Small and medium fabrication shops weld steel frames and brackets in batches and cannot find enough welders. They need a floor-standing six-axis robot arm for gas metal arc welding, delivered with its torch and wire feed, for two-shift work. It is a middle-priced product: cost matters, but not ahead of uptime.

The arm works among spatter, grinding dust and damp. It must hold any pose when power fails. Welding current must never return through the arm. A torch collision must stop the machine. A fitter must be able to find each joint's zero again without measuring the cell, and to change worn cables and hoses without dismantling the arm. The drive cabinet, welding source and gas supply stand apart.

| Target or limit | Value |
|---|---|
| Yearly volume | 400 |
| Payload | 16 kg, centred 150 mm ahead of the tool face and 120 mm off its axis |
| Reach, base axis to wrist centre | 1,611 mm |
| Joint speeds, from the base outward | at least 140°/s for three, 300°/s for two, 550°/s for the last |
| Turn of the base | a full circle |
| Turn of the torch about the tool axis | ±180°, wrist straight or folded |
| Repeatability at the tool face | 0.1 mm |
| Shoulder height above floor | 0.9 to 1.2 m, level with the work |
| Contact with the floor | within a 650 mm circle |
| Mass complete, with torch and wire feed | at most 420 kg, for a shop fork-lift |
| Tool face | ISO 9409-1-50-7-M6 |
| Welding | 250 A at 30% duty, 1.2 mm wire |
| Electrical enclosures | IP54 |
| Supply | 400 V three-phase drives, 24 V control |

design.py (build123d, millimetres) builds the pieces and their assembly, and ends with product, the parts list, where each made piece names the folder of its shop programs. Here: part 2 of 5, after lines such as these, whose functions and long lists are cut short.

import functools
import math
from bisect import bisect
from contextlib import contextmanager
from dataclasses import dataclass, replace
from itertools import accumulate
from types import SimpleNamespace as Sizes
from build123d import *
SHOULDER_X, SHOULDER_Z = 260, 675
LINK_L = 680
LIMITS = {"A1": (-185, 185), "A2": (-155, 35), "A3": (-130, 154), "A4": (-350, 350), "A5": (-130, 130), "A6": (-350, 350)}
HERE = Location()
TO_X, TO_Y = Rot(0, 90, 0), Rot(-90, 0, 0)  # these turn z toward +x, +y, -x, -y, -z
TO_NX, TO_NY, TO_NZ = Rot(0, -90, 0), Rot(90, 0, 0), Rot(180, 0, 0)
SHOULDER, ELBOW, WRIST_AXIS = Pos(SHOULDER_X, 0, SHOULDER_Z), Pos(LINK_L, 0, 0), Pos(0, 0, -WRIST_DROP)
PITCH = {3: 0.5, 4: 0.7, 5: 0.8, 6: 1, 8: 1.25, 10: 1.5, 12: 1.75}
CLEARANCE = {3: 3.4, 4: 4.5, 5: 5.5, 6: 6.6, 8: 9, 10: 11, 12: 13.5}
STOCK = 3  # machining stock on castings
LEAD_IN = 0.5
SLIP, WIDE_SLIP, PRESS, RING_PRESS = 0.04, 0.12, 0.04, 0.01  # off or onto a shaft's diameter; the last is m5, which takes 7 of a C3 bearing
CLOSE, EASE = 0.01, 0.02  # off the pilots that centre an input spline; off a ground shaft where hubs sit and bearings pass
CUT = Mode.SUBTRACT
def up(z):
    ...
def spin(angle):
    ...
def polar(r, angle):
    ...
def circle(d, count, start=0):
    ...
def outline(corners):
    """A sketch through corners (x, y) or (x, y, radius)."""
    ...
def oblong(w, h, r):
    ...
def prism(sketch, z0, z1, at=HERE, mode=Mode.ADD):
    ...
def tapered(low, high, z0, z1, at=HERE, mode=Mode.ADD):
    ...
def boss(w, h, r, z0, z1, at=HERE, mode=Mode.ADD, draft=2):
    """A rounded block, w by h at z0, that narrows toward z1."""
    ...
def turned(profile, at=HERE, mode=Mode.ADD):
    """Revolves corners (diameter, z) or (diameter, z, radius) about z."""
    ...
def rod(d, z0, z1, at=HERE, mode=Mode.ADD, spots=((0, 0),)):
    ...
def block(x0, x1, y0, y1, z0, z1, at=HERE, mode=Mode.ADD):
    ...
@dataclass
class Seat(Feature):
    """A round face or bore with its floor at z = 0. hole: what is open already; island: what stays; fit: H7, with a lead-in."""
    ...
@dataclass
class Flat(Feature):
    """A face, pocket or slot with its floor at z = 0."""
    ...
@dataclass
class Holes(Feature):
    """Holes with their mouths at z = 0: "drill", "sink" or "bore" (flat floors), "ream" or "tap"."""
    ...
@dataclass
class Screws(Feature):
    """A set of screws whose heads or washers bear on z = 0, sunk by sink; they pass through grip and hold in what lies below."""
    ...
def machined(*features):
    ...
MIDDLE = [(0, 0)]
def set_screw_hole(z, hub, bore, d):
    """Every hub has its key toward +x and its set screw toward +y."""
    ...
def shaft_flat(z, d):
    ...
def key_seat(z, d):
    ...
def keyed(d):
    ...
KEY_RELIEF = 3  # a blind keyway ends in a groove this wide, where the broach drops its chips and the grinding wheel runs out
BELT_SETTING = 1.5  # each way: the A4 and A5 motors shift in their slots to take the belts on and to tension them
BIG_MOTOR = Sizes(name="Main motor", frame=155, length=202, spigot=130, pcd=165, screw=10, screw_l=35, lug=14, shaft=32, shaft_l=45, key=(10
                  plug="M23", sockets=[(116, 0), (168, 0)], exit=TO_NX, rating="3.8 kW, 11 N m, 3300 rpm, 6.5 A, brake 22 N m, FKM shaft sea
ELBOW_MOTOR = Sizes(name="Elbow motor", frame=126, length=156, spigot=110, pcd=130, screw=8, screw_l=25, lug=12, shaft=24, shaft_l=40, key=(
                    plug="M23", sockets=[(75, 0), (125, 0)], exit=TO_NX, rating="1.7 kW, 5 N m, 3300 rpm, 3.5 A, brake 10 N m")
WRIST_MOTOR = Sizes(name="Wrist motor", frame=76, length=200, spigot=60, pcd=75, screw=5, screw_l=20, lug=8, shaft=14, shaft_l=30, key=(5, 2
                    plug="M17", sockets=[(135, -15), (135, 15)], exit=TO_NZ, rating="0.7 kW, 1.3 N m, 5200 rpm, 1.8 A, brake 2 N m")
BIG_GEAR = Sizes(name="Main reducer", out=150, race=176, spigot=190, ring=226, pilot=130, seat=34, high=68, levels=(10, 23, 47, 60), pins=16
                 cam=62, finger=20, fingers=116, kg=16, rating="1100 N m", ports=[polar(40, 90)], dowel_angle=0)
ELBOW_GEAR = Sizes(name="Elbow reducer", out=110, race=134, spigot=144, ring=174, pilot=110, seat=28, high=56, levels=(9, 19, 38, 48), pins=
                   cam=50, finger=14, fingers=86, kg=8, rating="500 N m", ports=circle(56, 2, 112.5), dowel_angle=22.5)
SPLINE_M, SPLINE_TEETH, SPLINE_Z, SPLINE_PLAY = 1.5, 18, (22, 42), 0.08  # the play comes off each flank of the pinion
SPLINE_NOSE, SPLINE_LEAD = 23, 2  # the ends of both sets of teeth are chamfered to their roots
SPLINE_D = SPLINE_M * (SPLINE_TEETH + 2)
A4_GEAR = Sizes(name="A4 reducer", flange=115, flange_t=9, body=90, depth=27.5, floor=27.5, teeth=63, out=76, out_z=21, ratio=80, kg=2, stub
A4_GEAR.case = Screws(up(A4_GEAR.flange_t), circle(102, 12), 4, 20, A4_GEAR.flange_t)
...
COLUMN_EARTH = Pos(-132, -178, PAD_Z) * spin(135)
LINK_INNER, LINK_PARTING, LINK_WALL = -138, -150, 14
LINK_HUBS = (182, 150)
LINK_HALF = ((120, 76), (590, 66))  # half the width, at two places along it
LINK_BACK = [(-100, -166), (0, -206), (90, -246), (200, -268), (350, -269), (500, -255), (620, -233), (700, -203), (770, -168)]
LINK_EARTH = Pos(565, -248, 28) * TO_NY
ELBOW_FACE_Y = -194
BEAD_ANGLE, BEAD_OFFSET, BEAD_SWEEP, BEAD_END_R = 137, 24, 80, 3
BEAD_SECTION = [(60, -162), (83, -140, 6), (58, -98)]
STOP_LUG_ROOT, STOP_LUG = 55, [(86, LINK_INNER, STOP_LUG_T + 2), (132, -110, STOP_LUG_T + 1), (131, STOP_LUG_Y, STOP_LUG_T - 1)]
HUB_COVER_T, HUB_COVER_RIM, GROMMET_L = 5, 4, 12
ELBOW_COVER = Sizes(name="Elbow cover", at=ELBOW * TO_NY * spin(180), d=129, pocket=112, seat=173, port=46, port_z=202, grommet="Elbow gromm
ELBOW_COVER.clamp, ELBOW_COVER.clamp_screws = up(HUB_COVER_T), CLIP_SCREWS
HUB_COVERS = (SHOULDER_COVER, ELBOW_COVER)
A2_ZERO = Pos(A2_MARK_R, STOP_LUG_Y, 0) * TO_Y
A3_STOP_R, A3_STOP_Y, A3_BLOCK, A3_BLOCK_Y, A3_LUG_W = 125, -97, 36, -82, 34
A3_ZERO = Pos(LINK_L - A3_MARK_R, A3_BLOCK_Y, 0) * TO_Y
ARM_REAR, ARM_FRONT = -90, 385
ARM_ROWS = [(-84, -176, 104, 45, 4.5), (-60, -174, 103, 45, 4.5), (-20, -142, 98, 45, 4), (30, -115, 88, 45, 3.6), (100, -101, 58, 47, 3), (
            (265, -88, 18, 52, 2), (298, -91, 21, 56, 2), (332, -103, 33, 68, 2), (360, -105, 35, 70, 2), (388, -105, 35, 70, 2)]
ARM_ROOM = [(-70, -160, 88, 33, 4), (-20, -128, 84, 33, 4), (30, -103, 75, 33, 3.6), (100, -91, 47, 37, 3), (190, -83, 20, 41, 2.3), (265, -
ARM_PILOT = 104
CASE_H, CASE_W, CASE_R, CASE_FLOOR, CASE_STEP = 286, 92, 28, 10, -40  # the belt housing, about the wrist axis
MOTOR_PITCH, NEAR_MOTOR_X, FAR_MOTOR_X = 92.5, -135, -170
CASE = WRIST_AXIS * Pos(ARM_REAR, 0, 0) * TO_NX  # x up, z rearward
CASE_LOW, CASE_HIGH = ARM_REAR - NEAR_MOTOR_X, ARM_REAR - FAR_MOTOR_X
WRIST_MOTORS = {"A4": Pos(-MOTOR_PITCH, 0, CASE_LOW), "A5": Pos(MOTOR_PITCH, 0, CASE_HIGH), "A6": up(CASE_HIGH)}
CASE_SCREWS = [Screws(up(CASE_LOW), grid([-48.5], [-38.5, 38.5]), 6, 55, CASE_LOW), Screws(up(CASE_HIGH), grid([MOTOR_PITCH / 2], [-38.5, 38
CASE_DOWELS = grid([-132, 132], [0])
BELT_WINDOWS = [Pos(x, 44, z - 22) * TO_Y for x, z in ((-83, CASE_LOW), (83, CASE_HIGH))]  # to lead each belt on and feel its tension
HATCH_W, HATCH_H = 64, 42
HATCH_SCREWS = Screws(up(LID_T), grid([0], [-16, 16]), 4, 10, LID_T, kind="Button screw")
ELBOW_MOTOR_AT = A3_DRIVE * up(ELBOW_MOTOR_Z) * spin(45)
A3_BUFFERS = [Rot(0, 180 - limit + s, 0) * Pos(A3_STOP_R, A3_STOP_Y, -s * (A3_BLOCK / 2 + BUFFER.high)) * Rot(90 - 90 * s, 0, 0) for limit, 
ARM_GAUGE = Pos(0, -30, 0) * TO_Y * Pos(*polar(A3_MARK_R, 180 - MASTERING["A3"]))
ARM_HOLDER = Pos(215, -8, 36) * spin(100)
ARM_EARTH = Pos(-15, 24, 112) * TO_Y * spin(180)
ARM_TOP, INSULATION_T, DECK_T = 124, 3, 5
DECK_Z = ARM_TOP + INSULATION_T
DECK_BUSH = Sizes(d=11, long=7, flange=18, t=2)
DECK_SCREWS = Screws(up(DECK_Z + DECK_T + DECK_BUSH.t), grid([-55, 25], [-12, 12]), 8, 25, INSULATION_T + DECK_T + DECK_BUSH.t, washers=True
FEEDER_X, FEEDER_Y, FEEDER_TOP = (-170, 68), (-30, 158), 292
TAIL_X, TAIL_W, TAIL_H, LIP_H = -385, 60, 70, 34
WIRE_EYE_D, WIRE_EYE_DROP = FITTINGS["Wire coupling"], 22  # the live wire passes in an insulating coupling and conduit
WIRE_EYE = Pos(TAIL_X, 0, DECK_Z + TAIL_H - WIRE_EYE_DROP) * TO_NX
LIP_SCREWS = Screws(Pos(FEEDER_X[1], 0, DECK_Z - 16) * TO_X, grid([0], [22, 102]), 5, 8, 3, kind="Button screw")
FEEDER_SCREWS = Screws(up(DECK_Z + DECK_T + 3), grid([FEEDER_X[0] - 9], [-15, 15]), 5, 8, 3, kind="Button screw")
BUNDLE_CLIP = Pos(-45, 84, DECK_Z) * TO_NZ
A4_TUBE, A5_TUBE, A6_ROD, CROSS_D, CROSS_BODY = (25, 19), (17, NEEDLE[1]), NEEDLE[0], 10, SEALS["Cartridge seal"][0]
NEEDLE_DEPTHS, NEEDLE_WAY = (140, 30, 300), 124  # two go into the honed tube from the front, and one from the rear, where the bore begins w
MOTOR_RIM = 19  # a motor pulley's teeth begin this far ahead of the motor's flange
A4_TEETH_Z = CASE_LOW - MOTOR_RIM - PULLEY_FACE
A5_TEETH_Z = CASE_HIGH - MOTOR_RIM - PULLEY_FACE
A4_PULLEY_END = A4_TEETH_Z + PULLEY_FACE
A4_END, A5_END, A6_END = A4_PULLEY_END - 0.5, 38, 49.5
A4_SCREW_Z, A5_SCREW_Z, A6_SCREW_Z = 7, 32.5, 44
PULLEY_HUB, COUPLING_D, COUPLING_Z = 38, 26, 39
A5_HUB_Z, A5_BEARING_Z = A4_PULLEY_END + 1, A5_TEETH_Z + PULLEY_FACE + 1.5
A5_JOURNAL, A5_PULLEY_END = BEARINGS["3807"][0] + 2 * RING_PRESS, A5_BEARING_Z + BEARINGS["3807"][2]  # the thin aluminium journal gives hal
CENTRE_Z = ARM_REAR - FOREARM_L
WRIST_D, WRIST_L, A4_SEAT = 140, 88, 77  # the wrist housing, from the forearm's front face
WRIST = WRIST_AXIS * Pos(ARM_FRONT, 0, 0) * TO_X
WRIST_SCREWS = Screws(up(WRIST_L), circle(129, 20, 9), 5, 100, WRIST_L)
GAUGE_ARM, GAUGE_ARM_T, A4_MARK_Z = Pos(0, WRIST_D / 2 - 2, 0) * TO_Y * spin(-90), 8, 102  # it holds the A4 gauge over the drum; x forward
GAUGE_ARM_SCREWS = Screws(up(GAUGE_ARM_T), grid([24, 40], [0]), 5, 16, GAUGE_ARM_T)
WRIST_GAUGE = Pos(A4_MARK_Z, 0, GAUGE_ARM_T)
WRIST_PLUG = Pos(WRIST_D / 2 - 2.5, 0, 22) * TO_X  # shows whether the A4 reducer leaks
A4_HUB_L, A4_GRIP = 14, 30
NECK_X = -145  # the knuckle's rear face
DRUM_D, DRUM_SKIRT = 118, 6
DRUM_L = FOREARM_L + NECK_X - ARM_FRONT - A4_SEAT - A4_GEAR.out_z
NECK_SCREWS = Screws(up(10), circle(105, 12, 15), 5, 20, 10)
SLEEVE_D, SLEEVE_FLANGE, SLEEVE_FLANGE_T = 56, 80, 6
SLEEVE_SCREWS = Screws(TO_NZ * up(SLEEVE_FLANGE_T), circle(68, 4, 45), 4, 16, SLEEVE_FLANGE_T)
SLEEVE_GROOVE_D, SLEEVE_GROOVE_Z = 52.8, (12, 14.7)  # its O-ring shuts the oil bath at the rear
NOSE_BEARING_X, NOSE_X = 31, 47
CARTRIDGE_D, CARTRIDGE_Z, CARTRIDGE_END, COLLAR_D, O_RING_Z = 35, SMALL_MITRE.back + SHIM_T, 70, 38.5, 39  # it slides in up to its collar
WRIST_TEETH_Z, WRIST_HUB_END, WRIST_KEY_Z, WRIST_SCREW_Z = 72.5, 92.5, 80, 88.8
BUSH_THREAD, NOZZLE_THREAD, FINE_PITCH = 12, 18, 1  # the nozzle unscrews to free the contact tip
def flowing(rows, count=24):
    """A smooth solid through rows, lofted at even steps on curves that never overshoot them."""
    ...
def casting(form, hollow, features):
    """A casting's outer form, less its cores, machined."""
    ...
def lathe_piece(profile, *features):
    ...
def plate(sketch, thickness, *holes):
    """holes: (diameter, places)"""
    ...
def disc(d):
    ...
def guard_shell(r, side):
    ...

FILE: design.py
def make_right_guard():
    return guard_shell(GUARD_R - GUARD_T, -1)


STRIP_HOLES = replace(SEAM_SCREWS.tapped, depth=STRIP_T + 3)


def make_nut_strip():
    with BuildPart() as strip:
        block(STRIP_X - STRIP_T, STRIP_X, -STRIP_W / 2, STRIP_W / 2, *STRIP_Z)
        machined(STRIP_HOLES)
    return strip.part


STOP_CUTS = [
    Flat(Pos(0, SLIDE_Y[0] - SLIDE_PLAY + 40, FINGER_T) * TO_NZ, STOP_GAP, 80, 10, FINGER_T), Flat(Pos(0, 10, FINGER_T - 0.5), STOP_GAP - 70, 64, 10, STOP_H - FINGER_T + 0.5),
    *STOP_SCREWS.through, *[Holes(at, MIDDLE, A1_BUFFER.thread, STOP_WALL, "tap").from_behind(STOP_WALL) for at in STOP_BUFFERS],
]


def make_stop_bracket():
    with BuildPart() as bracket:
        block(-STOP_W / 2, STOP_W / 2, *STOP_Y, 0, STOP_H)
        machined(*STOP_CUTS)
    return bracket.part


SLIDE_Z = (SLIDE_PLAY - SLIDE_T, FINGER_T - 0.7)
SLIDE_CUTS = [*[Flat(Pos(s * (FINGER_W / 2 + 35), 0, -SLIDE_PLAY), 70, 100, 10, FINGER_T) for s in (1, -1)],
              Flat(Pos(0, (SLIDE_Y[1] + FINGER_HEAD[0]) / 2, SLIDE_PLAY) * TO_NZ, SLIDE_W + 16, FINGER_HEAD[0] - SLIDE_Y[1], 6, SLIDE_T),
              *[Flat(Pos(s * (FINGER_W / 2 + 35), FINGER_HEAD[0] + 8, SLIDE_PLAY) * TO_NZ, 70, 32, 6, SLIDE_T + 0.5) for s in (1, -1)]]


def make_stop_slide():
    with BuildPart() as slide:
        block(-SLIDE_W / 2, SLIDE_W / 2, SLIDE_Y[0], FINGER_HEAD[1], *SLIDE_Z)
        machined(*SLIDE_CUTS)
    return slide.part


def stud_end(d, length):
    """A thread below z = 0, with its relief."""
    root = d - 1.5 * PITCH[d]
    return [(0, -length), (root, -length), (d, -length + 0.75 * PITCH[d]), (d, -2), (root, -2), (root, 0)]


def tray_form(w, h, deep, wall, floor):
    """A cast tray, with stock on its back and rim; it is widest at the rim."""
    with BuildPart() as tray:
        boss(w + 5, h + 5, 10, deep + STOCK, -STOCK, draft=1.2)
        boss(w - 2 * wall + 1, h - 2 * wall + 1, 6, deep + STOCK, floor, mode=CUT, draft=1.5)
        fillet([e for e in tray.edges() if abs(e.center().Z - floor) < 0.01], 2)
    return tray.part


def box_form():
    with BuildPart() as box:
        add(tray_form(BOX_W, BOX_H, BOX_DEEP, BOX_WALL, BOX_FLOOR))
        prism(oblong(BOX_W - BOX_WALL, RAIL_W, 2), BOX_DEEP - RAIL_T, BOX_DEEP + STOCK, Pos(0, LID_SPLIT))
    return box.part


def side_box_form():
    return tray_form(SIDE_W, SIDE_H, SIDE_DEEP, SIDE_WALL, SIDE_FLOOR)


BOX_SIDES = [BOX.inverse() * at for at in SIDE_BOX.values()]
BOX_CUTS = [
    Flat(TO_NZ, BOX_W + 40, BOX_H + 40, 32, STOCK), Flat(up(BOX_DEEP), BOX_W + 40, BOX_H + 40, 32, STOCK),
    Flat(ENTRY * up(BOX_FLOOR + 0.5) * TO_NZ, *ENTRY_WINDOW, 6, BOX_FLOOR + 0.5), LID_SCREWS.tapped, PANEL_SCREWS.tapped,
    *[f.from_behind(BOX_FLOOR) for f in (*BOX_SCREWS.through, ENTRY_SCREWS.tapped.on(ENTRY), *map(EARTH_SCREW.tapped.on, BOX_EARTHS))],
    *[f.on(at) for at in BOX_SIDES for f in (Flat(Pos(-40, 0, -JOINT_GAP), 100, 360, 32, 3), replace(PASSAGE, at=PASSAGE.at * up(-14), high=15), replace(SIDE_SCREWS.tapped, depth=13))],
]


def make_connector_box():
    return casting(box_form(), None, BOX_CUTS)


SIDE_CUTS = [Flat(TO_NZ, SIDE_W + 40, SIDE_H + 40, 32, STOCK), Flat(up(SIDE_DEEP), SIDE_W + 40, SIDE_H + 40, 32, STOCK), PASSAGE, *SIDE_SCREWS.through, SIDE_LID_SCREWS.tapped,
             Flat(MOTOR_SOCKET, 110, SIDE_H + 40, 32, 3)]
MOTOR_BOX_CUTS = [*SIDE_CUTS, SOCKET_HOLE, replace(SOCKET_SCREWS.tapped, depth=11).on(MOTOR_SOCKET)]
RESOLVER_BOX_CUTS = [*SIDE_CUTS, Holes(DATA_SOCKET, MIDDLE, FITTINGS["Data socket"], 10), Holes(BOX_BREATHER, MIDDLE, FITTINGS["Breather"], 10),
                     Holes(BOARD * up(-30), BOARD_SCREWS.spots, 3, SIDE_FLOOR, "tap").from_behind(SIDE_FLOOR)]


def make_motor_box():
    return casting(side_box_form(), None, MOTOR_BOX_CUTS)


def make_resolver_box():
    return casting(side_box_form(), None, RESOLVER_BOX_CUTS)


def make_side_lid():
    return plate(oblong(SIDE_W + 2, SIDE_H + 4, 10), LID_T, (4.5, SIDE_LID_SCREWS.spots))


def make_box_lid():
    w, h = BOX_W / 2, BOX_H / 2 + 2
    return plate(outline([(-w, LID_SPLIT + 0.5, 2), (w, LID_SPLIT + 0.5, 2), (w, h, 8), (-w, h, 8)]), LID_T, (4.5, LID_SCREWS.spots), (FITTINGS["Breather"], [LID_BREATHER]))


def make_supply_panel():
    w, h = BOX_W / 2, BOX_H / 2 + 2
    return plate(outline([(-w, -h, 8), (w, -h, 8), (w, LID_SPLIT - 0.5, 2), (-w, LID_SPLIT - 0.5, 2)]), LID_T, (4.5, PANEL_SCREWS.spots),
                 *[(FITTINGS[name], [(x, PANEL_Y)]) for name, x in PANEL_SOCKETS.items()])


def make_box_gasket():
    with BuildSketch() as frame:
        add(oblong(BOX_W, BOX_H + 4, 8))
        add(oblong(BOX_W - 2 * BOX_WALL, BOX_H - 2 * BOX_WALL, 6), mode=CUT)
        with Locations((0, LID_SPLIT)):
            Rectangle(BOX_W - BOX_WALL, RAIL_W)
    return plate(frame.sketch, GASKET_T, (4.5, LID_SCREWS.spots + PANEL_SCREWS.spots))


def make_side_gasket():
    with BuildSketch() as frame:
        add(oblong(SIDE_W + 2, SIDE_H + 4, 10))
        add(oblong(SIDE_W - 2 * SIDE_WALL - 2, SIDE_H - 2 * SIDE_WALL, 6), mode=CUT)
    return plate(frame.sketch, GASKET_T, (4.5, SIDE_LID_SCREWS.spots))


def make_joint_gasket():
    with BuildSketch() as frame:
        with Locations((PASSAGE.at.position.X, 0)):
            RectangleRounded(PASSAGE.w + 16, SIDE_H - 12, 6)
            RectangleRounded(PASSAGE.w, PASSAGE.h, PASSAGE.r, mode=CUT)
    return plate(frame.sketch, JOINT_T, (5.5, SIDE_SCREWS.spots))


def make_resolver_board():
    return plate(oblong(BOARD_W, BOARD_H, 2), BOARD_T, (3.2, BOARD_SCREWS.spots))


# ---------------------------------------------------------------- column
def tunnel(d, start, end, skirt=0):
    """A length of the cable tunnel; skirt: the width to which its sides run down."""
    with BuildPart() as tube:
        with BuildSketch(Plane(TUNNEL * spin(start) * Pos(TUNNEL_R, 0, 0) * TO_Y)):
            Circle(d / 2)
            if skirt:
                x, y = polar(d / 2, math.degrees(math.atan2(d, skirt / 2) - math.acos(d / 2 / math.hypot(skirt / 2, d))))
                Polygon((-x, y), (x, y), (skirt / 2, d), (-skirt / 2, d), align=None)
        revolve(axis=TUNNEL.z_axis, revolution_arc=end - start)
    return tube.part


def shoulder_form():
    """The ring, and the band that carries it down to the disc."""
    r, (y0, y1) = RING_D / 2, RING_Y
    front, top, rear = [Vector(SHOULDER_X, SHOULDER_Z) + Vector(*polar(r, a)) for a in (-40, 60, 160)]
    with BuildPart() as shoulder:
        with BuildSketch(Plane.XZ):
            with BuildLine():
                ThreePointArc(front, top, rear)
                band = PolarLine(front, 196, 230)
                toe = JernArc(band @ 1, band % 1, 42, 52)
                back = PolarLine(rear, 130, 250)
                Polyline(back @ 1, ((back @ 1).X, (toe @ 1).Y), toe @ 1)
            make_face()
        extrude(amount=100, both=True)
        with BuildSketch(Plane.YZ):
            with BuildLine():
                Polyline((y0, 560), (y0, 820), (y1, 820), (y1, 575))
                TangentArc((y1, 575), (62, 390), tangent=(0, -1))
                TangentArc((y0, 560), (-86, 390), tangent=(0, -1))
                Line((-86, 390), (62, 390))
            make_face()
        extrude(amount=420, dir=(1, 0, 0), mode=Mode.INTERSECT)
        fillet([e for e in shoulder.edges() if abs((e @ 0 - e @ 1).Y) < 60 and e.center().X > 100 and e.center().Z > 405], 4)
        with BuildSketch(mode=Mode.PRIVATE) as web:
            add(outline([(80, 409), (190, 409), (330, 574), (80, 640)]))
            with Locations((SHOULDER_X, SHOULDER_Z)):
                Circle(r, mode=CUT)
            fillet(web.vertices(), 6)
        with BuildPart(mode=CUT) as pockets:
            for y0, y1 in ((-100, WEB_Y[0]), (WEB_Y[1], 100)):
                prism(web.sketch, -y1, -y0, TO_NY)
            fillet(pockets.faces().filter_by(Axis.Y).edges(), 4)
    return shoulder.part


def band_foot():
    """The blend between band and disc."""
    with BuildPart() as foot:
        prism(oblong(*[size + 2 * BLEND_R + 4 for size in BAND_SOLE], BLEND_R + 6), -4, 0, BAND_FOOT)
        tapered(oblong(*BAND_SOLE, 4), oblong(*BAND_ANKLE, 4).moved(BAND_LEAN), -1, BLEND_R + 1, BAND_FOOT)
        fillet(foot.faces().filter_by(BAND_FOOT.z_axis).sort_by(BAND_FOOT.z_axis)[1].inner_wires()[0].edges(), BLEND_R)
    return foot.part


def bowl_form():
    """The bowl round the A1 motor; its rim falls to the rear and to the left."""
    with BuildPart() as bowl:
        turned([(0, 402), (BOWL_D + 40, 402), (BOWL_D + 40, 410), (BOWL_D, 414, 14), (BOWL_D - 28, 690), (0, 690)])
        rim = outline([(-170, 488), (55, 556, 110), (150, 690), (150, 760), (-170, 760)])
        prism(rim, -260, 260, up(540) * Rot(-10, 0, 0) * up(-540) * TO_NY, CUT)
        fillet([e for e in bowl.edges() if e.geom_type != GeomType.LINE and e.center().Z > 450], 3)
    return bowl.part


def stop_ear(side):
    """The ear that carries an A2 buffer, seen from the link arm as it meets it."""
    face, root, (flat, run) = STOP_LUG_T / 2 + BUFFER.high, RING_Y[0] - 0.5, EAR_BACK
    toe = face - EAR_ROOT_R - 1
    with BuildPart() as ear:
        flank = [(toe, root + 8), (toe, root), (face, root, EAR_ROOT_R), (face, EAR_TOP), (face + flat, EAR_TOP, 20), (run, root), (run, root + 8)]
        prism(outline([(-side * z, *rest) for z, *rest in flank]), 30, RING_D / 2, TO_X)
        turned([(2 * r, y) for r, y in zip((*EAR_R, *EAR_R[::-1]), (EAR_TOP, EAR_TOP, 0, 0))], TO_Y * spin(180), Mode.INTERSECT)
    return ear.part

@functools.cache
def column_form():
    with BuildPart() as column:
        for x0, x1 in BARS:
            boss(x1 - x0 + 2, DISC_D + 20, 4, DISC_Z + DISC_RIM - 3, PAD_Z, Pos((x0 + x1) / 2, 0, 0), draft=8)
        turned([(0, DISC_Z), (DISC_D - 4, DISC_Z), (DISC_D - 8, PAD_Z), (0, PAD_Z)], mode=Mode.INTERSECT)
        fillet(column.edges().group_by(Axis.Z)[-1], 2)
        add(tunnel(TUNNEL_D, -35, TUNNEL_MOUTH, skirt=114))
        split(bisect_by=Plane.XY.offset(DISC_Z + 3))
        low = A1_Z + 3 - STOCK
        turned([(0, low), (RING_D - 6, low), (RING_D, DISC_Z, 8), (DISC_D - 1, DISC_Z, 2), (DISC_D, DISC_Z + DISC_RIM / 2), (DISC_D - 1, DISC_Z + DISC_RIM, 2), (280, 413), (0, 413)])
        boss(LUG_R[1] - LUG_R[0], LUG_W, 2, DISC_Z + 2, DISC_Z - LUG_H, Pos(sum(LUG_R) / 2, 0, 0))
        add(bowl_form())
        add(shoulder_form())
        add(band_foot())
        rod(204, A2_Y, 0, SHOULDER * TO_Y)
        turned([(0, 405), (44, 405), (26, 512, 10), (0, 512)], BOWL_BEAD)  # a solid bead on the bowl
        prism(outline([(-21, -40), (21, -40), (21, 15, 8), (-21, 15, 8)]), 0, 16, COLUMN_GAUGES[0] * TO_NZ)
        boss(36, 36, 17, -17, 0, COLUMN_GAUGES[1])
        for limit, s in zip(LIMITS["A2"], (1, -1)):
            add(stop_ear(s).moved(SHOULDER * Rot(0, limit - s, 0)))
        boss(72, 40, 12, -16, 0, DISC_HOLDER, draft=12)
    return column.part


@functools.cache
def column_hollow():
    spigot, ring, seat = BIG_GEAR.spigot - 2 * STOCK, BIG_GEAR.ring - 4, BIG_GEAR.seat + STOCK
    with BuildPart() as cores:
        turned([(0, -30), (spigot - 6, -30), (spigot, 0), (spigot, seat), (ring, seat), (ring, 48), (BOWL_BORE, 60), (BOWL_BORE, 385), (0, 385)], A1_DRIVE)
        turned([(0, -20), (spigot, -20), (spigot, seat), (ring, seat), (ring, 48), (BOWL_BORE - 4, 60), (BOWL_BORE, 110), (0, 110)], SHOULDER * A2_DRIVE)
        add(tunnel(TUNNEL_BORE, -42, 36, skirt=TUNNEL_BORE))
        add(tunnel(TUNNEL_BORE, 36, TUNNEL_MOUTH + 6))
    return cores.part


CORED = BIG_GEAR.spigot - 2 * STOCK
CASE_SEAT = Seat(up(BIG_GEAR.seat), BIG_GEAR.ring + 4, 20, hole=CORED)
COLUMN_SEATS = [CASE_SEAT.on(drive) for drive in (A1_DRIVE, SHOULDER * A2_DRIVE)]
COLUMN_CUTS = [f.on(drive) for drive, face in ((A1_DRIVE, RING_D + 4), (SHOULDER * A2_DRIVE, 208)) for f in (
    Seat(up(3) * TO_NZ, face, STOCK, hole=CORED), Seat(up(BIG_GEAR.seat + 4) * TO_NZ, BIG_GEAR.spigot, BIG_GEAR.seat + 1, hole=CORED, fit=True))]
COLUMN_CUTS.append(Flat(Pos(-DISC_D / 2 - 7.5, 0, DISC_Z + DISC_RIM + 1) * TO_NZ, 24, 130, 10, DISC_RIM + 1))  # the gate is milled off here
COLUMN_JIG = [*[HOLDER_SCREWS.tapped.on(at) for at in (UNDER_HOLDER, DISC_HOLDER)], *[BUFFER_HOLE.on(at) for at in A2_BUFFERS], *[f.on(at) for at in COLUMN_GAUGES for f in (GAUGE_HOLE, PIN_WAY)],
              Holes(up(PAD_Z), COLUMN_HOLES, 12, 25, "tap"), EARTH_SCREW.tapped.on(COLUMN_EARTH), BIG_GEAR.case.tapped.on(A1_DRIVE), BIG_GEAR.case.tapped.on(SHOULDER * A2_DRIVE)]


def make_column():
    return casting(column_form(), column_hollow(), COLUMN_SEATS + COLUMN_CUTS + COLUMN_JIG)


def cut_square(side, corner, r=3):
    a, b = side / 2, side / 2 - corner
    return outline([(x, y, r) for x, y in ((a, -b), (a, b), (b, a), (-b, a), (-a, b), (-a, -b), (-b, -a), (b, -a))])


ADAPTER_H = BIG_MOTOR_Z - BIG_GEAR.high


def adapter_form():
    with BuildPart() as adapter:
        turned([(0, -STOCK), (ADAPTER_D + 1, -STOCK), (ADAPTER_D, ADAPTER_T, 1.5), (0, ADAPTER_T)])
        tapered(cut_square(159, 25), cut_square(156, 24), ADAPTER_T - 1, ADAPTER_H + STOCK)
        fillet([e for e in adapter.edges() if abs(e.center().Z - ADAPTER_T) < 0.01 and e.length < 200], 2)
        turned([(0, -STOCK), (120, -STOCK), (125, ADAPTER_H + STOCK), (0, ADAPTER_H + STOCK)], mode=CUT)
    return adapter.part


ADAPTER_PLUG = Pos(92, 12, ADAPTER_T - 3)
PLUG_HOLES = [Holes(up(6), MIDDLE, 11, 6, "sink"), Holes(HERE, MIDDLE, 6, 8, "tap")]
ADAPTER_CUTS = [Seat(TO_NZ, 240, STOCK, hole=118), Seat(up(ADAPTER_H), 220, STOCK, hole=118), Seat(up(-0.5), BIG_MOTOR.spigot, ADAPTER_H + 0.5, hole=118, fit=True),
                *replace(BIG_GEAR.case, grip=ADAPTER_GRIP + 0.5).on(up(-BIG_GEAR.high)).through, BIG_MOTOR.screws.tapped.on(up(ADAPTER_H)),
                PLUG_HOLES[0].on(ADAPTER_PLUG), PLUG_HOLES[1].on(ADAPTER_PLUG).from_behind(ADAPTER_T - 3),
                Flat(ADAPTER_PLUG * Pos(-18, 0, -8) * TO_NZ, 46, 9, 4.5, 5)]  # leads grease from the plug to the pinion


def plug_holes(at, passage):
    return [f.on(at) for f in (*PLUG_HOLES, Holes(HERE, MIDDLE, 4, passage))]


def make_motor_adapter():
    return casting(adapter_form(), None, ADAPTER_CUTS)


def involute(a):
    return math.tan(a) - a


def spline_outline(play=0, tip=0, root=0):
    """Involute teeth, 20 degrees; play comes off each flank; a hub has room over the tips and over the fillets that the hob leaves."""
    pitch_r = SPLINE_M * SPLINE_TEETH / 2
    base_r, root_r, tip_r = pitch_r * math.cos(math.radians(20)), pitch_r - 1.25 * SPLINE_M + root, SPLINE_D / 2 + tip
    flank = [(r, math.degrees(math.pi / 2 / SPLINE_TEETH - play / pitch_r + involute(math.radians(20)) - involute(math.acos(base_r / max(r, base_r))))) for r in (root_r, base_r, pitch_r + 0.3, tip_r)]
    with BuildSketch() as sketch:
        with BuildLine():
            for k in range(SPLINE_TEETH):
                mid = 360 * k / SPLINE_TEETH
                left, right = [[polar(r, mid + s * a) for r, a in flank] for s in (-1, 1)]
                for side in (left, right):
                    Line(*side[:2])
                    ThreePointArc(*side[1:])
                ThreePointArc(left[-1], polar(tip_r, mid), right[-1])
                Line(right[0], polar(root_r, mid + 360 / SPLINE_TEETH - flank[0][1]))
        make_face()
    return sketch.sketch


def key_relief(bore, floor):
    """The groove on the floor of a blind keyed bore: diameter, from, to."""
    return bore.shaft + 2 * bore.key[1] + 2, floor, floor + KEY_RELIEF


def pinion_sizes(motor, flange_z):
    """An input pinion: spline teeth, stem, and a keyed sleeve on the motor's shaft."""
    hub, top, floor = motor.shaft + 16, flange_z - SHAFT_SHOULDER, flange_z - motor.shaft_l - 1
    z0, z1 = SPLINE_Z
    outside = [(0, z0), (SPLINE_NOSE, z0), (SPLINE_D, z0 + SPLINE_LEAD), (SPLINE_D, z1), (22, z1), (22, floor - 6), (hub - 2, floor - 6), (hub, floor - 5), (hub, top - 1), (hub - 2, top)]
    inside = [(motor.shaft + 1, top), (motor.shaft, top - 0.5), (motor.shaft, floor), (0, floor)]
    return Sizes(profile=outside + inside, hub=hub, top=top, floor=floor, relief=key_relief(motor, floor), screw_z=top - 15, screw=set_screw_hole(top - 15, hub, motor.shaft, 6))


def keyway(bore, z0, z1):
    block(0, bore.shaft / 2 + bore.key[1] + 0.3, -bore.key[0] / 2, bore.key[0] / 2, z0, z1, mode=CUT)  # DIN 6885


def input_pinion(motor, flange_z):
    sizes, (z0, z1), wide = pinion_sizes(motor, flange_z), SPLINE_Z, 2 * SPLINE_D - SPLINE_NOSE
    with BuildPart() as pinion:
        prism(spline_outline(SPLINE_PLAY), z0, z1)
        turned([(SPLINE_NOSE, z0), (wide, z0), (wide, z0 + 2 * SPLINE_LEAD)], mode=CUT)
        turned([(0, z1), *sizes.profile[4:]])
        rod(*sizes.relief, mode=CUT)
        keyway(motor, sizes.floor + KEY_RELIEF, sizes.top)
        machined(sizes.screw)
    return pinion.part


def make_main_pinion():
    return input_pinion(BIG_MOTOR, BIG_MOTOR_Z)


def make_elbow_pinion():
    return input_pinion(ELBOW_MOTOR, ELBOW_MOTOR_Z)


def gauge_profile(g):
    root = g.thread - 1.5 * FINE_PITCH
    return [(SETTING_PIN, -GAUGE_STUD), *stud_end(8, GAUGE_STUD)[1:], (g.d, 0), (g.d, g.collar), (root, g.collar), (root, g.collar + 2), (g.thread, g.collar + 2),
            (g.thread, g.top - 0.75), (root, g.top), (SETTING_PIN, g.top)]


def gauge_cap_profile(g):
    core = g.thread - FINE_PITCH
    return [(g.d - 3, g.collar), (g.d - 2, g.collar + 1), (g.d - 2, g.length - 1), (g.d - 4, g.length), (0, g.length), (0, g.floor), (core, g.floor), (core, g.floor - 1.5),
            (g.thread, g.floor - 1.5), (g.thread, g.collar)]


ZERO_PLATE_HOLE = replace(ZERO_HOLE, spare=1).on(up(ZERO_PLATE_T))


def zero_plate_blank():
    return plate(oblong(28, 20, 2).moved(Pos(ZERO_SCREWS.spots[0][0], -4)), ZERO_PLATE_T, (CLEARANCE[ZERO_SCREWS.d], ZERO_SCREWS.spots))


def make_zero_plate():
    with BuildPart() as mark:
        add(zero_plate_blank())
        machined(ZERO_PLATE_HOLE)
    return mark.part


def zero_arm_blank():
    reach = -ZERO_ARM_SCREWS.spots[0][0]
    return plate(oblong(reach + ZERO_ARM_W, ZERO_ARM_W, ZERO_ARM_W / 2).moved(Pos(-reach / 2, 0)), ZERO_PLATE_T, (CLEARANCE[ZERO_ARM_SCREWS.d], ZERO_ARM_SCREWS.spots))


def make_zero_arm():
    with BuildPart() as mark:
        add(zero_arm_blank())
        machined(ZERO_PLATE_HOLE)
    return mark.part


def make_gauge_cartridge():
    return lathe_piece(gauge_profile(BIG_GAUGE))


def make_gauge_cartridge_cap():
    return lathe_piece(gauge_cap_profile(BIG_GAUGE))


def make_wrist_gauge():
    return lathe_piece(gauge_profile(SMALL_GAUGE))


def make_wrist_gauge_cap():
    return lathe_piece(gauge_cap_profile(SMALL_GAUGE))


# ---------------------------------------------------------------- link arm
def link_outline(grow):
    (x0, h0), (x1, h1) = LINK_HALF
    lean = (h1 - h0) / (x1 - x0)
    low, high = h0 - lean * x0 + grow, h1 + lean * (LINK_L - x1) + grow
    with BuildSketch() as sketch:
        Polygon((0, -low), (LINK_L, -high), (LINK_L, high), (0, low), align=None)
        for at, d in zip((HERE, ELBOW * spin(180)), LINK_HUBS):
            with Locations(at):
                Circle(d / 2 + 3 + grow)
        fillet([v for v in sketch.vertices() if 1 < v.X < LINK_L - 1], 220 - grow)
    return sketch.sketch


def link_side(inset):
    """The link arm from the front: flat inside, arched outside."""
    with BuildSketch() as sketch:
        with BuildLine():
            arch = Spline(*[(x, y + inset) for x, y in LINK_BACK if y + 2 * inset < LINK_INNER])
            Polyline(arch @ 0, ((arch @ 0).X, LINK_INNER - inset), ((arch @ 1).X, LINK_INNER - inset), arch @ 1)
        make_face()
    return sketch.sketch


def link_bead():
    with BuildPart() as bead:
        revolve(outline(BEAD_SECTION), Axis.Y, -BEAD_SWEEP)
        blunt_end = bead.faces().filter_by(Plane.XY)[0]
        fillet([e for e in blunt_end.edges() if e.center().X > BEAD_SECTION[0][0]], BEAD_END_R)
    return bead.part.moved(Rot(0, BEAD_ANGLE, 0) * Pos(BEAD_OFFSET, 0, 0))


@functools.cache
def link_form():
    with BuildPart() as link:
        tapered(link_outline(0), link_outline(-3.5), -LINK_INNER - 1, 280, TO_NY)
        prism(link_side(0), -110, 110, mode=Mode.INTERSECT)
        fillet(link.faces().filter_by(GeomType.EXTRUSION).sort_by(SortBy.AREA)[-1].edges(), 16)
        fillet(link.faces().sort_by(Axis.Y)[-1].edges(), LINK_INNER - LINK_PARTING)
        for at, d, y in ((HERE, LINK_HUBS[0], A2_Y), (ELBOW, LINK_HUBS[1], A3_Y)):
            turned([(0, LINK_PARTING), (d + 2, LINK_PARTING), (d - 2, y + PILOT_H + STOCK), (0, y + PILOT_H + STOCK)], at * TO_Y)
        loft([oblong(r - STOP_LUG_ROOT, t, 5).moved(Pos((r + STOP_LUG_ROOT) / 2, y, 0) * TO_Y) for r, y, t in STOP_LUG], ruled=True)
        boss(A3_BLOCK + 10, A3_BLOCK + 3, 5, LINK_INNER - 2, A3_BLOCK_Y, Pos(LINK_L - A3_STOP_R, 0, 0) * TO_Y)
        add(link_bead())
        boss(22, 22, 10, -12, 0, LINK_EARTH)
    return link.part


@functools.cache
def link_hollow():
    (x0, h0), (x1, h1) = LINK_HALF
    with BuildPart() as core:
        prism(outline([(x0 - 20, LINK_WALL - h0, 20), (x1, LINK_WALL - h1, 20), (x1, h1 - LINK_WALL, 20), (x0 - 20, h0 - LINK_WALL, 20)]), 130, 280, TO_NY)
        prism(link_side(LINK_WALL), -110, 110, mode=Mode.INTERSECT)
        fillet([e for e in core.edges() if abs((e % 0.5).Y) < 0.9], 8)
        for c, floor in zip(HUB_COVERS, (BIG_GEAR.output.grip - A2_Y, ELBOW_GEAR.output.grip - A3_Y)):
            ledge = c.seat + STOCK
            turned([(0, floor + STOCK), (c.pocket, floor + STOCK, 5), (c.pocket + 1, ledge), (c.d + 7, ledge), (c.d + 2, 285), (0, 285)], c.at)
            rod(c.port, -c.grommet_x / 2, c.grommet_x / 2, port(c))
    return core.part


def port(c):
    """The outer face of a hub's grommet; z points into the link arm."""
    return c.at * Pos(c.grommet_x, 0, c.port_z) * TO_X


def hub_screws(c):
    return Screws(up(HUB_COVER_T), circle(c.d - 2 * HUB_COVER_RIM, 4, 45), 4, 12, HUB_COVER_T, kind="Button screw")


def cover_blank(c):
    return plate(disc(c.d), HUB_COVER_T, (CLEARANCE[4], hub_screws(c).spots))


def clamp_holes(c):
    return c.clamp_screws.tapped.on(c.clamp).from_behind(HUB_COVER_T)


def hub_cover(c):
    with BuildPart() as cover:
        add(cover_blank(c))
        machined(clamp_holes(c))
    return cover.part


HUBS = [(A2_DRIVE, BIG_GEAR, LINK_HUBS[0]), (ELBOW * A3_DRIVE, ELBOW_GEAR, LINK_HUBS[1])]
ELBOW_FACE = ELBOW * TO_NY * up(-ELBOW_FACE_Y)
LINK_CUTS = [Seat(ELBOW_FACE, 156, 46, hole=ELBOW_COVER.d), *[Flat(ELBOW_FACE * Pos(-28, y), 40, 40, 10, 36) for y in (-68, 68)],  # the flats blunt the edges where the face runs out
             *[Seat(c.at * up(c.seat), c.d + 1, STOCK, hole=c.pocket) for c in HUB_COVERS],
             *[f.on(at) for at, g, d in HUBS for f in (Seat(up(PILOT_H), d + 6, STOCK), Seat(HERE, g.out, PILOT_H, fit=True), g.pin_seat, replace(g.output, sink=STOCK + 2).through[0])]]
LINK_JIG = [*[hub_screws(c).tapped.on(c.at * up(c.seat)) for c in HUB_COVERS], EARTH_SCREW.tapped.on(LINK_EARTH), ZERO_ARM_SCREWS.tapped.on(A2_ZERO), ZERO_SCREWS.tapped.on(A3_ZERO),
            *[Holes(at, spots, d, g.output.grip + STOCK + 1) for at, g, _ in HUBS for spots, d in ((g.output.spots, CLEARANCE[g.output.d]), (g.ports, 12))]]
LINK_VENTS = [Holes(at * up(PILOT_H + STOCK), MIDDLE, *size, point=118) for at, g, _ in HUBS for size in ((14, 10), (8, g.output.grip + 10))]


def make_link_arm():
    return casting(link_form(), link_hollow(), LINK_CUTS + LINK_JIG + LINK_VENTS)


# ---------------------------------------------------------------- forearm
@functools.cache
def forearm_form():
    with BuildPart() as arm:
        add(flowing(ARM_ROWS))
        side = ARM_SIDE + STOCK
        turned([(0, -side), (178, -side), (182, -22), (168, 0), (166, side), (0, side)], TO_Y)
        prism(oblong(CASE_H + 2, CASE_W + 2, CASE_R), -18, STOCK, CASE)
        for way in (TO_Y, TO_NY):
            boss(116, 68, 5, 0, 24, Pos(-15, 0, ARM_TOP + STOCK - 34) * way)  # deck for the feeder
            boss(48, 40, 5, 0, 38, Pos(215, 0, 19) * way)
        faces = [[(at * Pos(x, 0, 0)).position for x in (-A3_LUG_W / 2, A3_LUG_W / 2)] for at in A3_BUFFERS]
        prism(outline([(p.X, p.Z, 2) for p in (*faces[0], *faces[1][::-1])]), 0, 113, TO_NY)  # lug for the A3 buffers
        tapered(outline([(-30, -62), (24, -62), (15, 16, 12), (-15, 16, 12)]), outline([(-29, -61), (23, -61), (14, 15, 11), (-14, 15, 11)]), 0, -16, ARM_GAUGE)
    return arm.part


@functools.cache
def forearm_hollow():
    with BuildPart() as core:
        add(flowing(ARM_ROOM, 16))
        for s in (1, -1):
            turned([(90, 30), (190, 27), (200, 45), (90, 45)], Rot(-90 * s, 0, 0), CUT)  # leaves metal for the threads
        turned([(0, -85), (100, -85), (105, 0), (100, 85), (0, 85)], TO_Y)
        rod(38, -30, 20, CASE, spots=[(0, 0), (-85, 0)])
    return core.part


FOREARM_CUTS = [
    *[f.on(Pos(0, s * ARM_SIDE, 0) * Rot(-90 * s, 0, 0)) for s in (1, -1) for f in (Seat(HERE, 186, STOCK, hole=98), Seat(up(-6), ELBOW_MOTOR.spigot, 6, hole=98, fit=True))],
    ELBOW_GEAR.case.tapped.on(A3_DRIVE), ELBOW_MOTOR.screws.tapped.on(ELBOW_MOTOR_AT),
    Flat(CASE, CASE_H + 30, CASE_W + 30, 32, STOCK), Seat(CASE * up(-BEARINGS["6005"][2] - FLOAT), SEATS["6005"], BEARINGS["6005"][2] + FLOAT, hole=36, fit=True),
    *[s.tapped.on(CASE) for s in CASE_SCREWS], Holes(CASE, CASE_DOWELS, 6, 6, "ream"),
    Seat(WRIST, 160, STOCK, hole=94), Seat(WRIST * up(-6), ARM_PILOT, 6, hole=94, fit=True), WRIST_SCREWS.tapped.on(WRIST),
    Flat(Pos(-15, 0, ARM_TOP), 140, 70, 10, STOCK + 1), DECK_SCREWS.tapped, Flat(Pos(215, 0, 36), 70, 96, 10, STOCK + 1), HOLDER_SCREWS.tapped.on(ARM_HOLDER),
]
FOREARM_EYES = Holes(TO_NY * up(38), [(-35, 114), (5, 114), (230, 27)], 6.6, 78)  # for tooling and cable ties
FOREARM_JIG = [EARTH_SCREW.tapped.on(ARM_EARTH), *[BUFFER_HOLE.on(at) for at in A3_BUFFERS], Holes(ARM_GAUGE * up(-16) * TO_NZ, MIDDLE, 8, 19, "tap")]


def make_forearm():
    return casting(forearm_form(), forearm_hollow(), [*FOREARM_CUTS, FOREARM_EYES, *FOREARM_JIG])


def belt_housing_form():
    upper = CASE_H / 2 - CASE_STEP
    with BuildPart() as case:
        boss(CASE_H + 2, CASE_W + 2, CASE_R, -STOCK, CASE_HIGH + STOCK, draft=1.2)
        prism(outline([(-160, CASE_LOW + STOCK), (CASE_STEP - 2, CASE_LOW + STOCK), (CASE_STEP, 100), (-160, 100)]), -60, 60, TO_NY, CUT)
    return case.part


def belt_housing_hollow():
    low, high = CASE_LOW - CASE_FLOOR, CASE_HIGH - CASE_FLOOR
    with BuildPart() as core:
        boss(2 * MOTOR_PITCH + 66, 66, 33, -STOCK, high, draft=1.5)
        prism(outline([(-160, low), (-32.5, low, 3), (-30.5, 100), (-160, 100)]), -60, 60, TO_NY, CUT)
        pad = A5_BEARING_Z - STOCK  # for the A5 pulley's bearing
        prism(outline([(-40, pad), (32, pad, 3), (50, high + 1), (-40, high + 1)]), -60, 60, TO_NY, CUT)
        boss(2 * MOTOR_PITCH + 66, 66, 33, -STOCK, -30, draft=3)
    return core.part


BELT_HOUSING_CUTS = [
    Flat(TO_NZ, CASE_H + 30, CASE_W + 30, 32, STOCK), Holes(TO_NZ, CASE_DOWELS, 6.05, 7, "ream"),
    Flat(Pos(52, 0, CASE_HIGH), 220, CASE_W + 30, 32, STOCK), Flat(Pos(CASE_STEP - 2.5 - 55, 0, CASE_LOW), 110, CASE_W + 24, 10, STOCK),
    Flat(Pos(10, 0, A5_BEARING_Z) * TO_NZ, 80, 60, 20, STOCK), Seat(up(CASE_HIGH - 3) * TO_NZ, SEATS["3807"], CASE_HIGH - 3 - A5_BEARING_Z, fit=True),
    Seat(WRIST_MOTORS["A6"] * up(-4), WRIST_MOTOR.spigot, 4, fit=True),
    *[Flat(WRIST_MOTORS[name] * up(-CASE_FLOOR - 1), WRIST_MOTOR.spigot + 2 * BELT_SETTING + 0.2, WRIST_MOTOR.spigot + 0.2, WRIST_MOTOR.spigot / 2 + 0.1, CASE_FLOOR + 1) for name in ("A4", "A5")],
    *[replace(WRIST_MOTOR.screws.tapped, depth=CASE_FLOOR + 3).on(at) for at in WRIST_MOTORS.values()], *[f for s in CASE_SCREWS for f in s.through],
    *[f.on(at) for at in BELT_WINDOWS for f in (Flat(HERE, HATCH_W + 2, HATCH_H + 14, 5, STOCK), Flat(up(-28), HATCH_W - 10, HATCH_H - 20, 6, 28), HATCH_SCREWS.tapped)],
]


def make_belt_housing():
    return casting(belt_housing_form(), belt_housing_hollow(), BELT_HOUSING_CUTS)


def make_belt_hatch():
    return plate(oblong(HATCH_W, HATCH_H, 5), LID_T, (4.5, HATCH_SCREWS.spots))


def pulley_d(teeth):
    return round(teeth * BELT_PITCH / math.pi - 2 * BELT_LAND, 2)


def pulley(p):
    """A toothed pulley with one rim; its mate has the rim on the other side."""
    with BuildPart() as wheel:
        turned(p.profile)
        with BuildSketch(Plane.XY.offset(p.teeth_z)):
            with PolarLocations(pulley_d(p.teeth) / 2, p.teeth):
                SlotOverall(2 * GROOVE_DEPTH, GROOVE_W)
        extrude(amount=PULLEY_FACE, mode=CUT)
        machined(*p.holes)
        keyway(*p.keyway)
    return wheel.part


def toothed(teeth, z, rim_first=True):
    """The corners of a pulley's rim and toothed face, which begins at z."""
    d, end = pulley_d(teeth), z + PULLEY_FACE
    rim = round(d) + 5
    return [(rim, z - RIM_T), (rim, z), (d, z), (d, end)] if rim_first else [(d, z), (d, end), (rim, end), (rim, end + RIM_T)]


def mouth(d, z, way):
    """A bore's lead-in at z, in the order of a profile; way is 1 at the upper end and -1 at the lower."""
    return [(d + 2 * LEAD_IN, z), (d, z - way * LEAD_IN)][::way]


MOTOR_PULLEY_END = MOTOR_RIM + PULLEY_FACE  # a chamfer there leads the belt on
MOTOR_PULLEY = Sizes(teeth=MOTOR_TEETH, teeth_z=MOTOR_RIM, keyway=(WRIST_MOTOR, SHAFT_SHOULDER, MOTOR_PULLEY_END), screw_z=11, holes=[set_screw_hole(11, 30, 14, 5)],
                     profile=[(30, SHAFT_SHOULDER), (30, MOTOR_RIM - RIM_T), *toothed(MOTOR_TEETH, MOTOR_RIM)[:3], (pulley_d(MOTOR_TEETH), MOTOR_PULLEY_END - 1),
                              (pulley_d(MOTOR_TEETH) - 2, MOTOR_PULLEY_END), *mouth(14, MOTOR_PULLEY_END, 1), *mouth(14, SHAFT_SHOULDER, -1)])

A4_PULLEY = Sizes(teeth=SHAFT_TEETH, teeth_z=A4_TEETH_Z, keyway=(keyed(25), 0, A4_PULLEY_END), holes=[set_screw_hole(A4_SCREW_Z, PULLEY_HUB, 25, 5)],
                  profile=[(31, 0), (31, 1), (PULLEY_HUB, 1), (PULLEY_HUB, A4_TEETH_Z - RIM_T), *toothed(SHAFT_TEETH, A4_TEETH_Z), *mouth(25, A4_PULLEY_END, 1), *mouth(25, 0, -1)])
A5_PULLEY = Sizes(teeth=SHAFT_TEETH, teeth_z=A5_TEETH_Z, keyway=(keyed(17), A5_HUB_Z, A5_END),
                  holes=[set_screw_hole(A5_SCREW_Z, PULLEY_HUB, 17, 5), Holes(up(A6_SCREW_Z) * TO_Y * up(PULLEY_HUB / 2), MIDDLE, 7, 7)],
                  profile=[(PULLEY_HUB, A5_HUB_Z), (PULLEY_HUB, A5_TEETH_Z - RIM_T), *toothed(SHAFT_TEETH, A5_TEETH_Z), (PULLEY_HUB, A5_TEETH_Z + PULLEY_FACE), (PULLEY_HUB, A5_BEARING_Z),
                           (A5_JOURNAL, A5_BEARING_Z), (A5_JOURNAL, A5_PULLEY_END - 1), (34, A5_PULLEY_END),
                           *mouth(COUPLING_D + 2, A5_PULLEY_END, 1), (COUPLING_D + 2, A5_END), (17, A5_END), *mouth(17, A5_HUB_Z, -1)])


def wrist_pulley_sizes(rim_first):
    teeth = toothed(WRIST_TEETH, WRIST_TEETH_Z, rim_first)
    return Sizes(teeth=WRIST_TEETH, teeth_z=WRIST_TEETH_Z, keyway=(keyed(CROSS_D), CARTRIDGE_END, WRIST_HUB_END), holes=[set_screw_hole(WRIST_SCREW_Z, 20, CROSS_D, 4)],
                 profile=[(15, CARTRIDGE_END), (15, teeth[0][1]), *teeth, (20, teeth[-1][1]), (20, WRIST_HUB_END), *mouth(CROSS_D, WRIST_HUB_END, 1), *mouth(CROSS_D, CARTRIDGE_END, -1)])


KNUCKLE_PULLEY, FORK_PULLEY = wrist_pulley_sizes(True), wrist_pulley_sizes(False)


def make_motor_pulley():
    return pulley(MOTOR_PULLEY)


def make_a4_pulley():
    return pulley(A4_PULLEY)


def make_a5_pulley():
    return pulley(A5_PULLEY)


def make_knuckle_pulley():
    return pulley(KNUCKLE_PULLEY)


def make_fork_pulley():
    return pulley(FORK_PULLEY)


def shaft_sizes(d, bore, z0, z1, steps, screws, keys=None, bores=()):
    """A ground shaft or tube with a key seat and a flat for each hub. It is eased below d, except at its steps: (diameter, from, to)."""
    lands, z = [], z0
    for land in (*steps, (d - EASE, steps[-1][2], z1)):
        lands += [(d - EASE, z, land[1])] * (land[1] > z) + [land]
        z = land[2]
    outside = []
    for size, a, b in lands:
        collar = size > d + 1  # chamfered for the seal that runs on it
        outside += [(size - 1, a), (size, a + 1), (size, b - 1), (size - 1, b)] if collar else [(size, max(a, z0 + LEAD_IN)), (size, min(b, z1 - LEAD_IN))]
    return Sizes(d=d, bore=bore, z=(z0, z1), flats=[shaft_flat(z, d) for z in screws], keys=[key_seat(z, d) for z in keys or screws], bores=bores,
                 ground=[land for land in lands if land[0] > d - 0.5], grooves=[land for land in lands if land[0] <= d - 0.5],
                 profile=[(bore, z0), (d - 2 * LEAD_IN, z0), *outside, (d - 2 * LEAD_IN, z1), (bore, z1)])


def bearing_seat(size, z, clip=0):
    """The m5 seat of a bearing that begins at z, and the groove of the circlip that it stops on, before it (-1) or beyond it (1)."""
    bore, _, wide = BEARINGS[size]
    seat, c = (bore + RING_PRESS, z, z + wide), CIRCLIPS.get(bore)
    return [(c.groove, z - c.slot, z), seat] if clip < 0 else [seat, (c.groove, z + wide, z + wide + c.slot)] if clip else [seat]


A4_HUB_Z = ARM_REAR - (ARM_FRONT + A4_SEAT - A4_GEAR.depth - 0.5 - A4_HUB_L)
A4_BEARING_Z, A5_BEARINGS_Z = -BEARINGS["6005"][2], (CENTRE_Z + BIG_MITRE.back, CENTRE_Z - NECK_X + SLEEVE_FLANGE_T - BEARINGS["6903"][2])
A5_NOSE, A6_NOSE = CENTRE_Z + RECESS_Z, CENTRE_Z - NOSE_BEARING_X - 7
CROSS_SHOULDERS = (CARTRIDGE_Z + BEARINGS["6900"][2], CARTRIDGE_END - BEARINGS["6900"][2])
A4_SHAFT = shaft_sizes(*A4_TUBE, A4_HUB_Z - A4_GRIP, A4_END, bearing_seat("6005", A4_BEARING_Z, -1), [A4_HUB_Z - A4_HUB_L / 2, A4_SCREW_Z])
A5_SHAFT = shaft_sizes(*A5_TUBE, A5_NOSE, A5_END, [*bearing_seat("6903", A5_BEARINGS_Z[0], 1), *bearing_seat("6903", A5_BEARINGS_Z[1], -1), (A5_TUBE[0] - 0.1, A5_BEARINGS_Z[1] + 15, A4_END)],
                       [CENTRE_Z + BIG_MITRE.screw_z, A5_SCREW_Z],
                       bores=[Holes(up(A5_END), MIDDLE, NEEDLE[1] + 0.2, NEEDLE_WAY)])
A6_SHAFT = shaft_sizes(A6_ROD, 0, A6_NOSE, A6_END, [(A6_ROD + RING_PRESS, A6_NOSE, A6_NOSE + 7), (A6_ROD - CLOSE, A6_NOSE + 7, COUPLING_Z)], [CENTRE_Z + SMALL_MITRE.screw_z, A6_SCREW_Z])
CROSS_SHAFT = shaft_sizes(CROSS_D, 0, 12, WRIST_HUB_END + 0.5, [*bearing_seat("6900", CARTRIDGE_Z), (CROSS_BODY, *CROSS_SHOULDERS), *bearing_seat("6900", CROSS_SHOULDERS[1])],
                          [SMALL_MITRE.screw_z, WRIST_SCREW_Z], [SMALL_MITRE.screw_z, WRIST_KEY_Z])
NEEDLES_Z = [*[A5_NOSE + deep - NEEDLE[2] for deep in NEEDLE_DEPTHS[:2]], A5_END - NEEDLE_DEPTHS[2]]
SPACER_L = NOSE_BEARING_X + 12.2  # from the nose bearing to the A6 pinion's face: it sets the mesh
SPACER_PROFILE = [(A6_ROD + 0.2, 0), (11, 0), (11, SPACER_L), (A6_ROD + 0.2, SPACER_L)]


def drive_shaft(s):
    return lathe_piece(s.profile, *s.bores, *s.flats, *s.keys)


def make_a4_shaft():
    return drive_shaft(A4_SHAFT)


def make_a5_shaft():
    return drive_shaft(A5_SHAFT)


def make_a6_shaft():
    return drive_shaft(A6_SHAFT)


def make_cross_shaft():
    return drive_shaft(CROSS_SHAFT)


def make_pinion_spacer():
    return lathe_piece(SPACER_PROFILE)


COUPLING_END = CASE_HIGH - SHAFT_SHOULDER - FLOAT  # it slides on the motor's key as the arm warms
COUPLING_PROFILE = [(COUPLING_D, COUPLING_Z), (COUPLING_D, COUPLING_END), *mouth(14, COUPLING_END, 1), (14, A6_END), (A6_ROD, A6_END), (A6_ROD, COUPLING_Z)]
COUPLING_RELIEF = key_relief(WRIST_MOTOR, A6_END)
COUPLING_KEYWAYS = [(WRIST_MOTOR, A6_END + KEY_RELIEF, COUPLING_END + 1), (keyed(A6_ROD), COUPLING_Z - 1, A6_END + 1)]
COUPLING_HOLE = set_screw_hole(A6_SCREW_Z, COUPLING_D, A6_ROD, 4)


def make_a6_coupling():
    with BuildPart() as coupling:
        turned(COUPLING_PROFILE)
        rod(*COUPLING_RELIEF, mode=CUT)
        for way in COUPLING_KEYWAYS:
            keyway(*way)
        machined(COUPLING_HOLE)
    return coupling.part


DECK_FRONT, DECK_REAR = FEEDER_X[1] - LIP_SCREWS.grip, FEEDER_X[0]
FEEDER_BRACKET_JIG = [replace(s.tapped, depth=DECK_T + 3) for s in (LIP_SCREWS, FEEDER_SCREWS, CLIP_SCREWS.on(BUNDLE_CLIP))]


def make_feeder_bracket():
    t, top = DECK_T, DECK_Z + DECK_T
    side = outline([(DECK_FRONT, top - LIP_H), (DECK_FRONT, top, 2 * t), (TAIL_X + t, top, t), (TAIL_X + t, DECK_Z + TAIL_H), (TAIL_X, DECK_Z + TAIL_H), (TAIL_X, DECK_Z, 2 * t),
                    (DECK_FRONT - t, DECK_Z, t), (DECK_FRONT - t, top - LIP_H)])
    with BuildPart() as bracket:
        prism(side, -FEEDER_Y[1], -FEEDER_Y[0], TO_NY)
        prism(outline([(DECK_REAR, FEEDER_Y[0] + TAIL_W, 10), (DECK_REAR, 200), (-400, 200), (-400, FEEDER_Y[0] + TAIL_W)]), 100, 220, mode=CUT)
        rod(DECK_BUSH.d, DECK_Z, top, mode=CUT, spots=DECK_SCREWS.spots)
        machined(*FEEDER_BRACKET_JIG)
        rod(WIRE_EYE_D, -t, 0, WIRE_EYE, CUT)
    return bracket.part


INSULATION_X, INSULATION_W = (-78, 48), 58
INSULATION_HOLES = Holes(up(INSULATION_T), DECK_SCREWS.spots, DECK_BUSH.d, INSULATION_T + 1)


def make_insulating_plate():
    with BuildPart() as strip:
        block(*INSULATION_X, -INSULATION_W / 2, INSULATION_W / 2, 0, INSULATION_T)
        machined(INSULATION_HOLES)
    return strip.part


# ---------------------------------------------------------------- wrist
WRIST_PROFILE = [(ARM_PILOT - 1, -5), (ARM_PILOT - WIDE_SLIP, -4.5), (ARM_PILOT - WIDE_SLIP, 0), (WRIST_D + 2, 0), (WRIST_D + 4, 1), (WRIST_D + 4, 8), (WRIST_D + 1, 10), (WRIST_D + 1, 44), (WRIST_D - 1, 46),
                 (WRIST_D - 1, WRIST_L - 0.5), (WRIST_D - 2, WRIST_L), (A4_GEAR.flange + 1, WRIST_L), (A4_GEAR.flange + 1, A4_SEAT), *mouth(A4_GEAR.body, A4_SEAT, 1), *mouth(A4_GEAR.body, -5, -1)]
WRIST_CUTS = [Holes(up(WRIST_L), WRIST_SCREWS.spots, 5.5, 46), Holes(TO_NZ, WRIST_SCREWS.spots, 5.5, 46), A4_GEAR.case.tapped.on(up(A4_SEAT)),
              Flat(GAUGE_ARM * Pos(56, 0, 0), 90, 40, 10, 3), GAUGE_ARM_SCREWS.tapped.on(GAUGE_ARM), *plug_holes(WRIST_PLUG, 24)]
GAUGE_ARM_HOLE = replace(GAUGE_HOLE, depth=GAUGE_ARM_T + 4).on(WRIST_GAUGE)


def make_wrist_housing():
    return lathe_piece(WRIST_PROFILE, *WRIST_CUTS)


def gauge_arm_blank():
    return plate(oblong(A4_MARK_Z - 4, 20, 10).moved(Pos(A4_MARK_Z / 2 + 12, 0)), GAUGE_ARM_T)


def make_gauge_arm():
    with BuildPart() as arm:
        add(gauge_arm_blank())
        machined(*GAUGE_ARM_SCREWS.through, GAUGE_ARM_HOLE)
    return arm.part


DRUM_PROFILE = [(DRUM_D - 2, -DRUM_SKIRT), (DRUM_D, 1 - DRUM_SKIRT), (DRUM_D, DRUM_L - 1), (DRUM_D - 2, DRUM_L), *mouth(SLEEVE_FLANGE, DRUM_L, 1), (SLEEVE_FLANGE, DRUM_L - 2 * SLEEVE_FLANGE_T),
                (67, DRUM_L - 2 * SLEEVE_FLANGE_T), (67, A4_GEAR.output.grip), (38, A4_GEAR.output.grip), (38, 0), (A4_GEAR.out, 0), *mouth(A4_GEAR.out, -PILOT_H, -1), (A4_GEAR.body + 3, -PILOT_H), (A4_GEAR.body + 3, -DRUM_SKIRT)]
DRUM_CUTS = [Holes(TO_NZ, A4_GEAR.output.spots, 4.5, A4_GEAR.output.grip + 0.5), NECK_SCREWS.tapped.on(up(DRUM_L)), ZERO_HOLE.on(Pos(0, DRUM_D / 2, A4_MARK_Z - A4_SEAT - A4_GEAR.out_z) * TO_Y)]


def make_output_drum():
    return lathe_piece(DRUM_PROFILE, *DRUM_CUTS)


SLEEVE_L = -NECK_X - BIG_MITRE.back
SLEEVE_SEAL_Z, SLEEVE_WAVE_Z = SLEEVE_L - 15, BEARINGS["6903"][2] + WAVE_H - SLEEVE_FLANGE_T
SLEEVE_PROFILE = [(SLEEVE_FLANGE - 1, -SLEEVE_FLANGE_T), (SLEEVE_FLANGE - SLIP, 0.5 - SLEEVE_FLANGE_T), (SLEEVE_FLANGE - SLIP, 0), (SLEEVE_D - SLIP, 0),
                  (SLEEVE_D - SLIP, SLEEVE_GROOVE_Z[0]), *[(SLEEVE_GROOVE_D, z) for z in SLEEVE_GROOVE_Z], (SLEEVE_D - SLIP, SLEEVE_GROOVE_Z[1]), (SLEEVE_D - SLIP, 25), (40, 41), (40, SLEEVE_L),
                  *mouth(SEATS["6903"], SLEEVE_L, 1), (SEATS["6903"], SLEEVE_L - 7), (26.5, SLEEVE_L - 7), (26.5, SLEEVE_L - 9.5),  # room for the front circlip
                  (SEALS["Sleeve seal"][1], SLEEVE_L - 10.5), (SEALS["Sleeve seal"][1], SLEEVE_SEAL_Z), (23, SLEEVE_SEAL_Z),
                  (23, SLEEVE_WAVE_Z + 2), (25, SLEEVE_WAVE_Z + 2), (25, SLEEVE_WAVE_Z), (SEATS["6903"], SLEEVE_WAVE_Z), *mouth(SEATS["6903"], -SLEEVE_FLANGE_T, -1)]


def make_bearing_sleeve():
    return lathe_piece(SLEEVE_PROFILE, *SLEEVE_SCREWS.through)
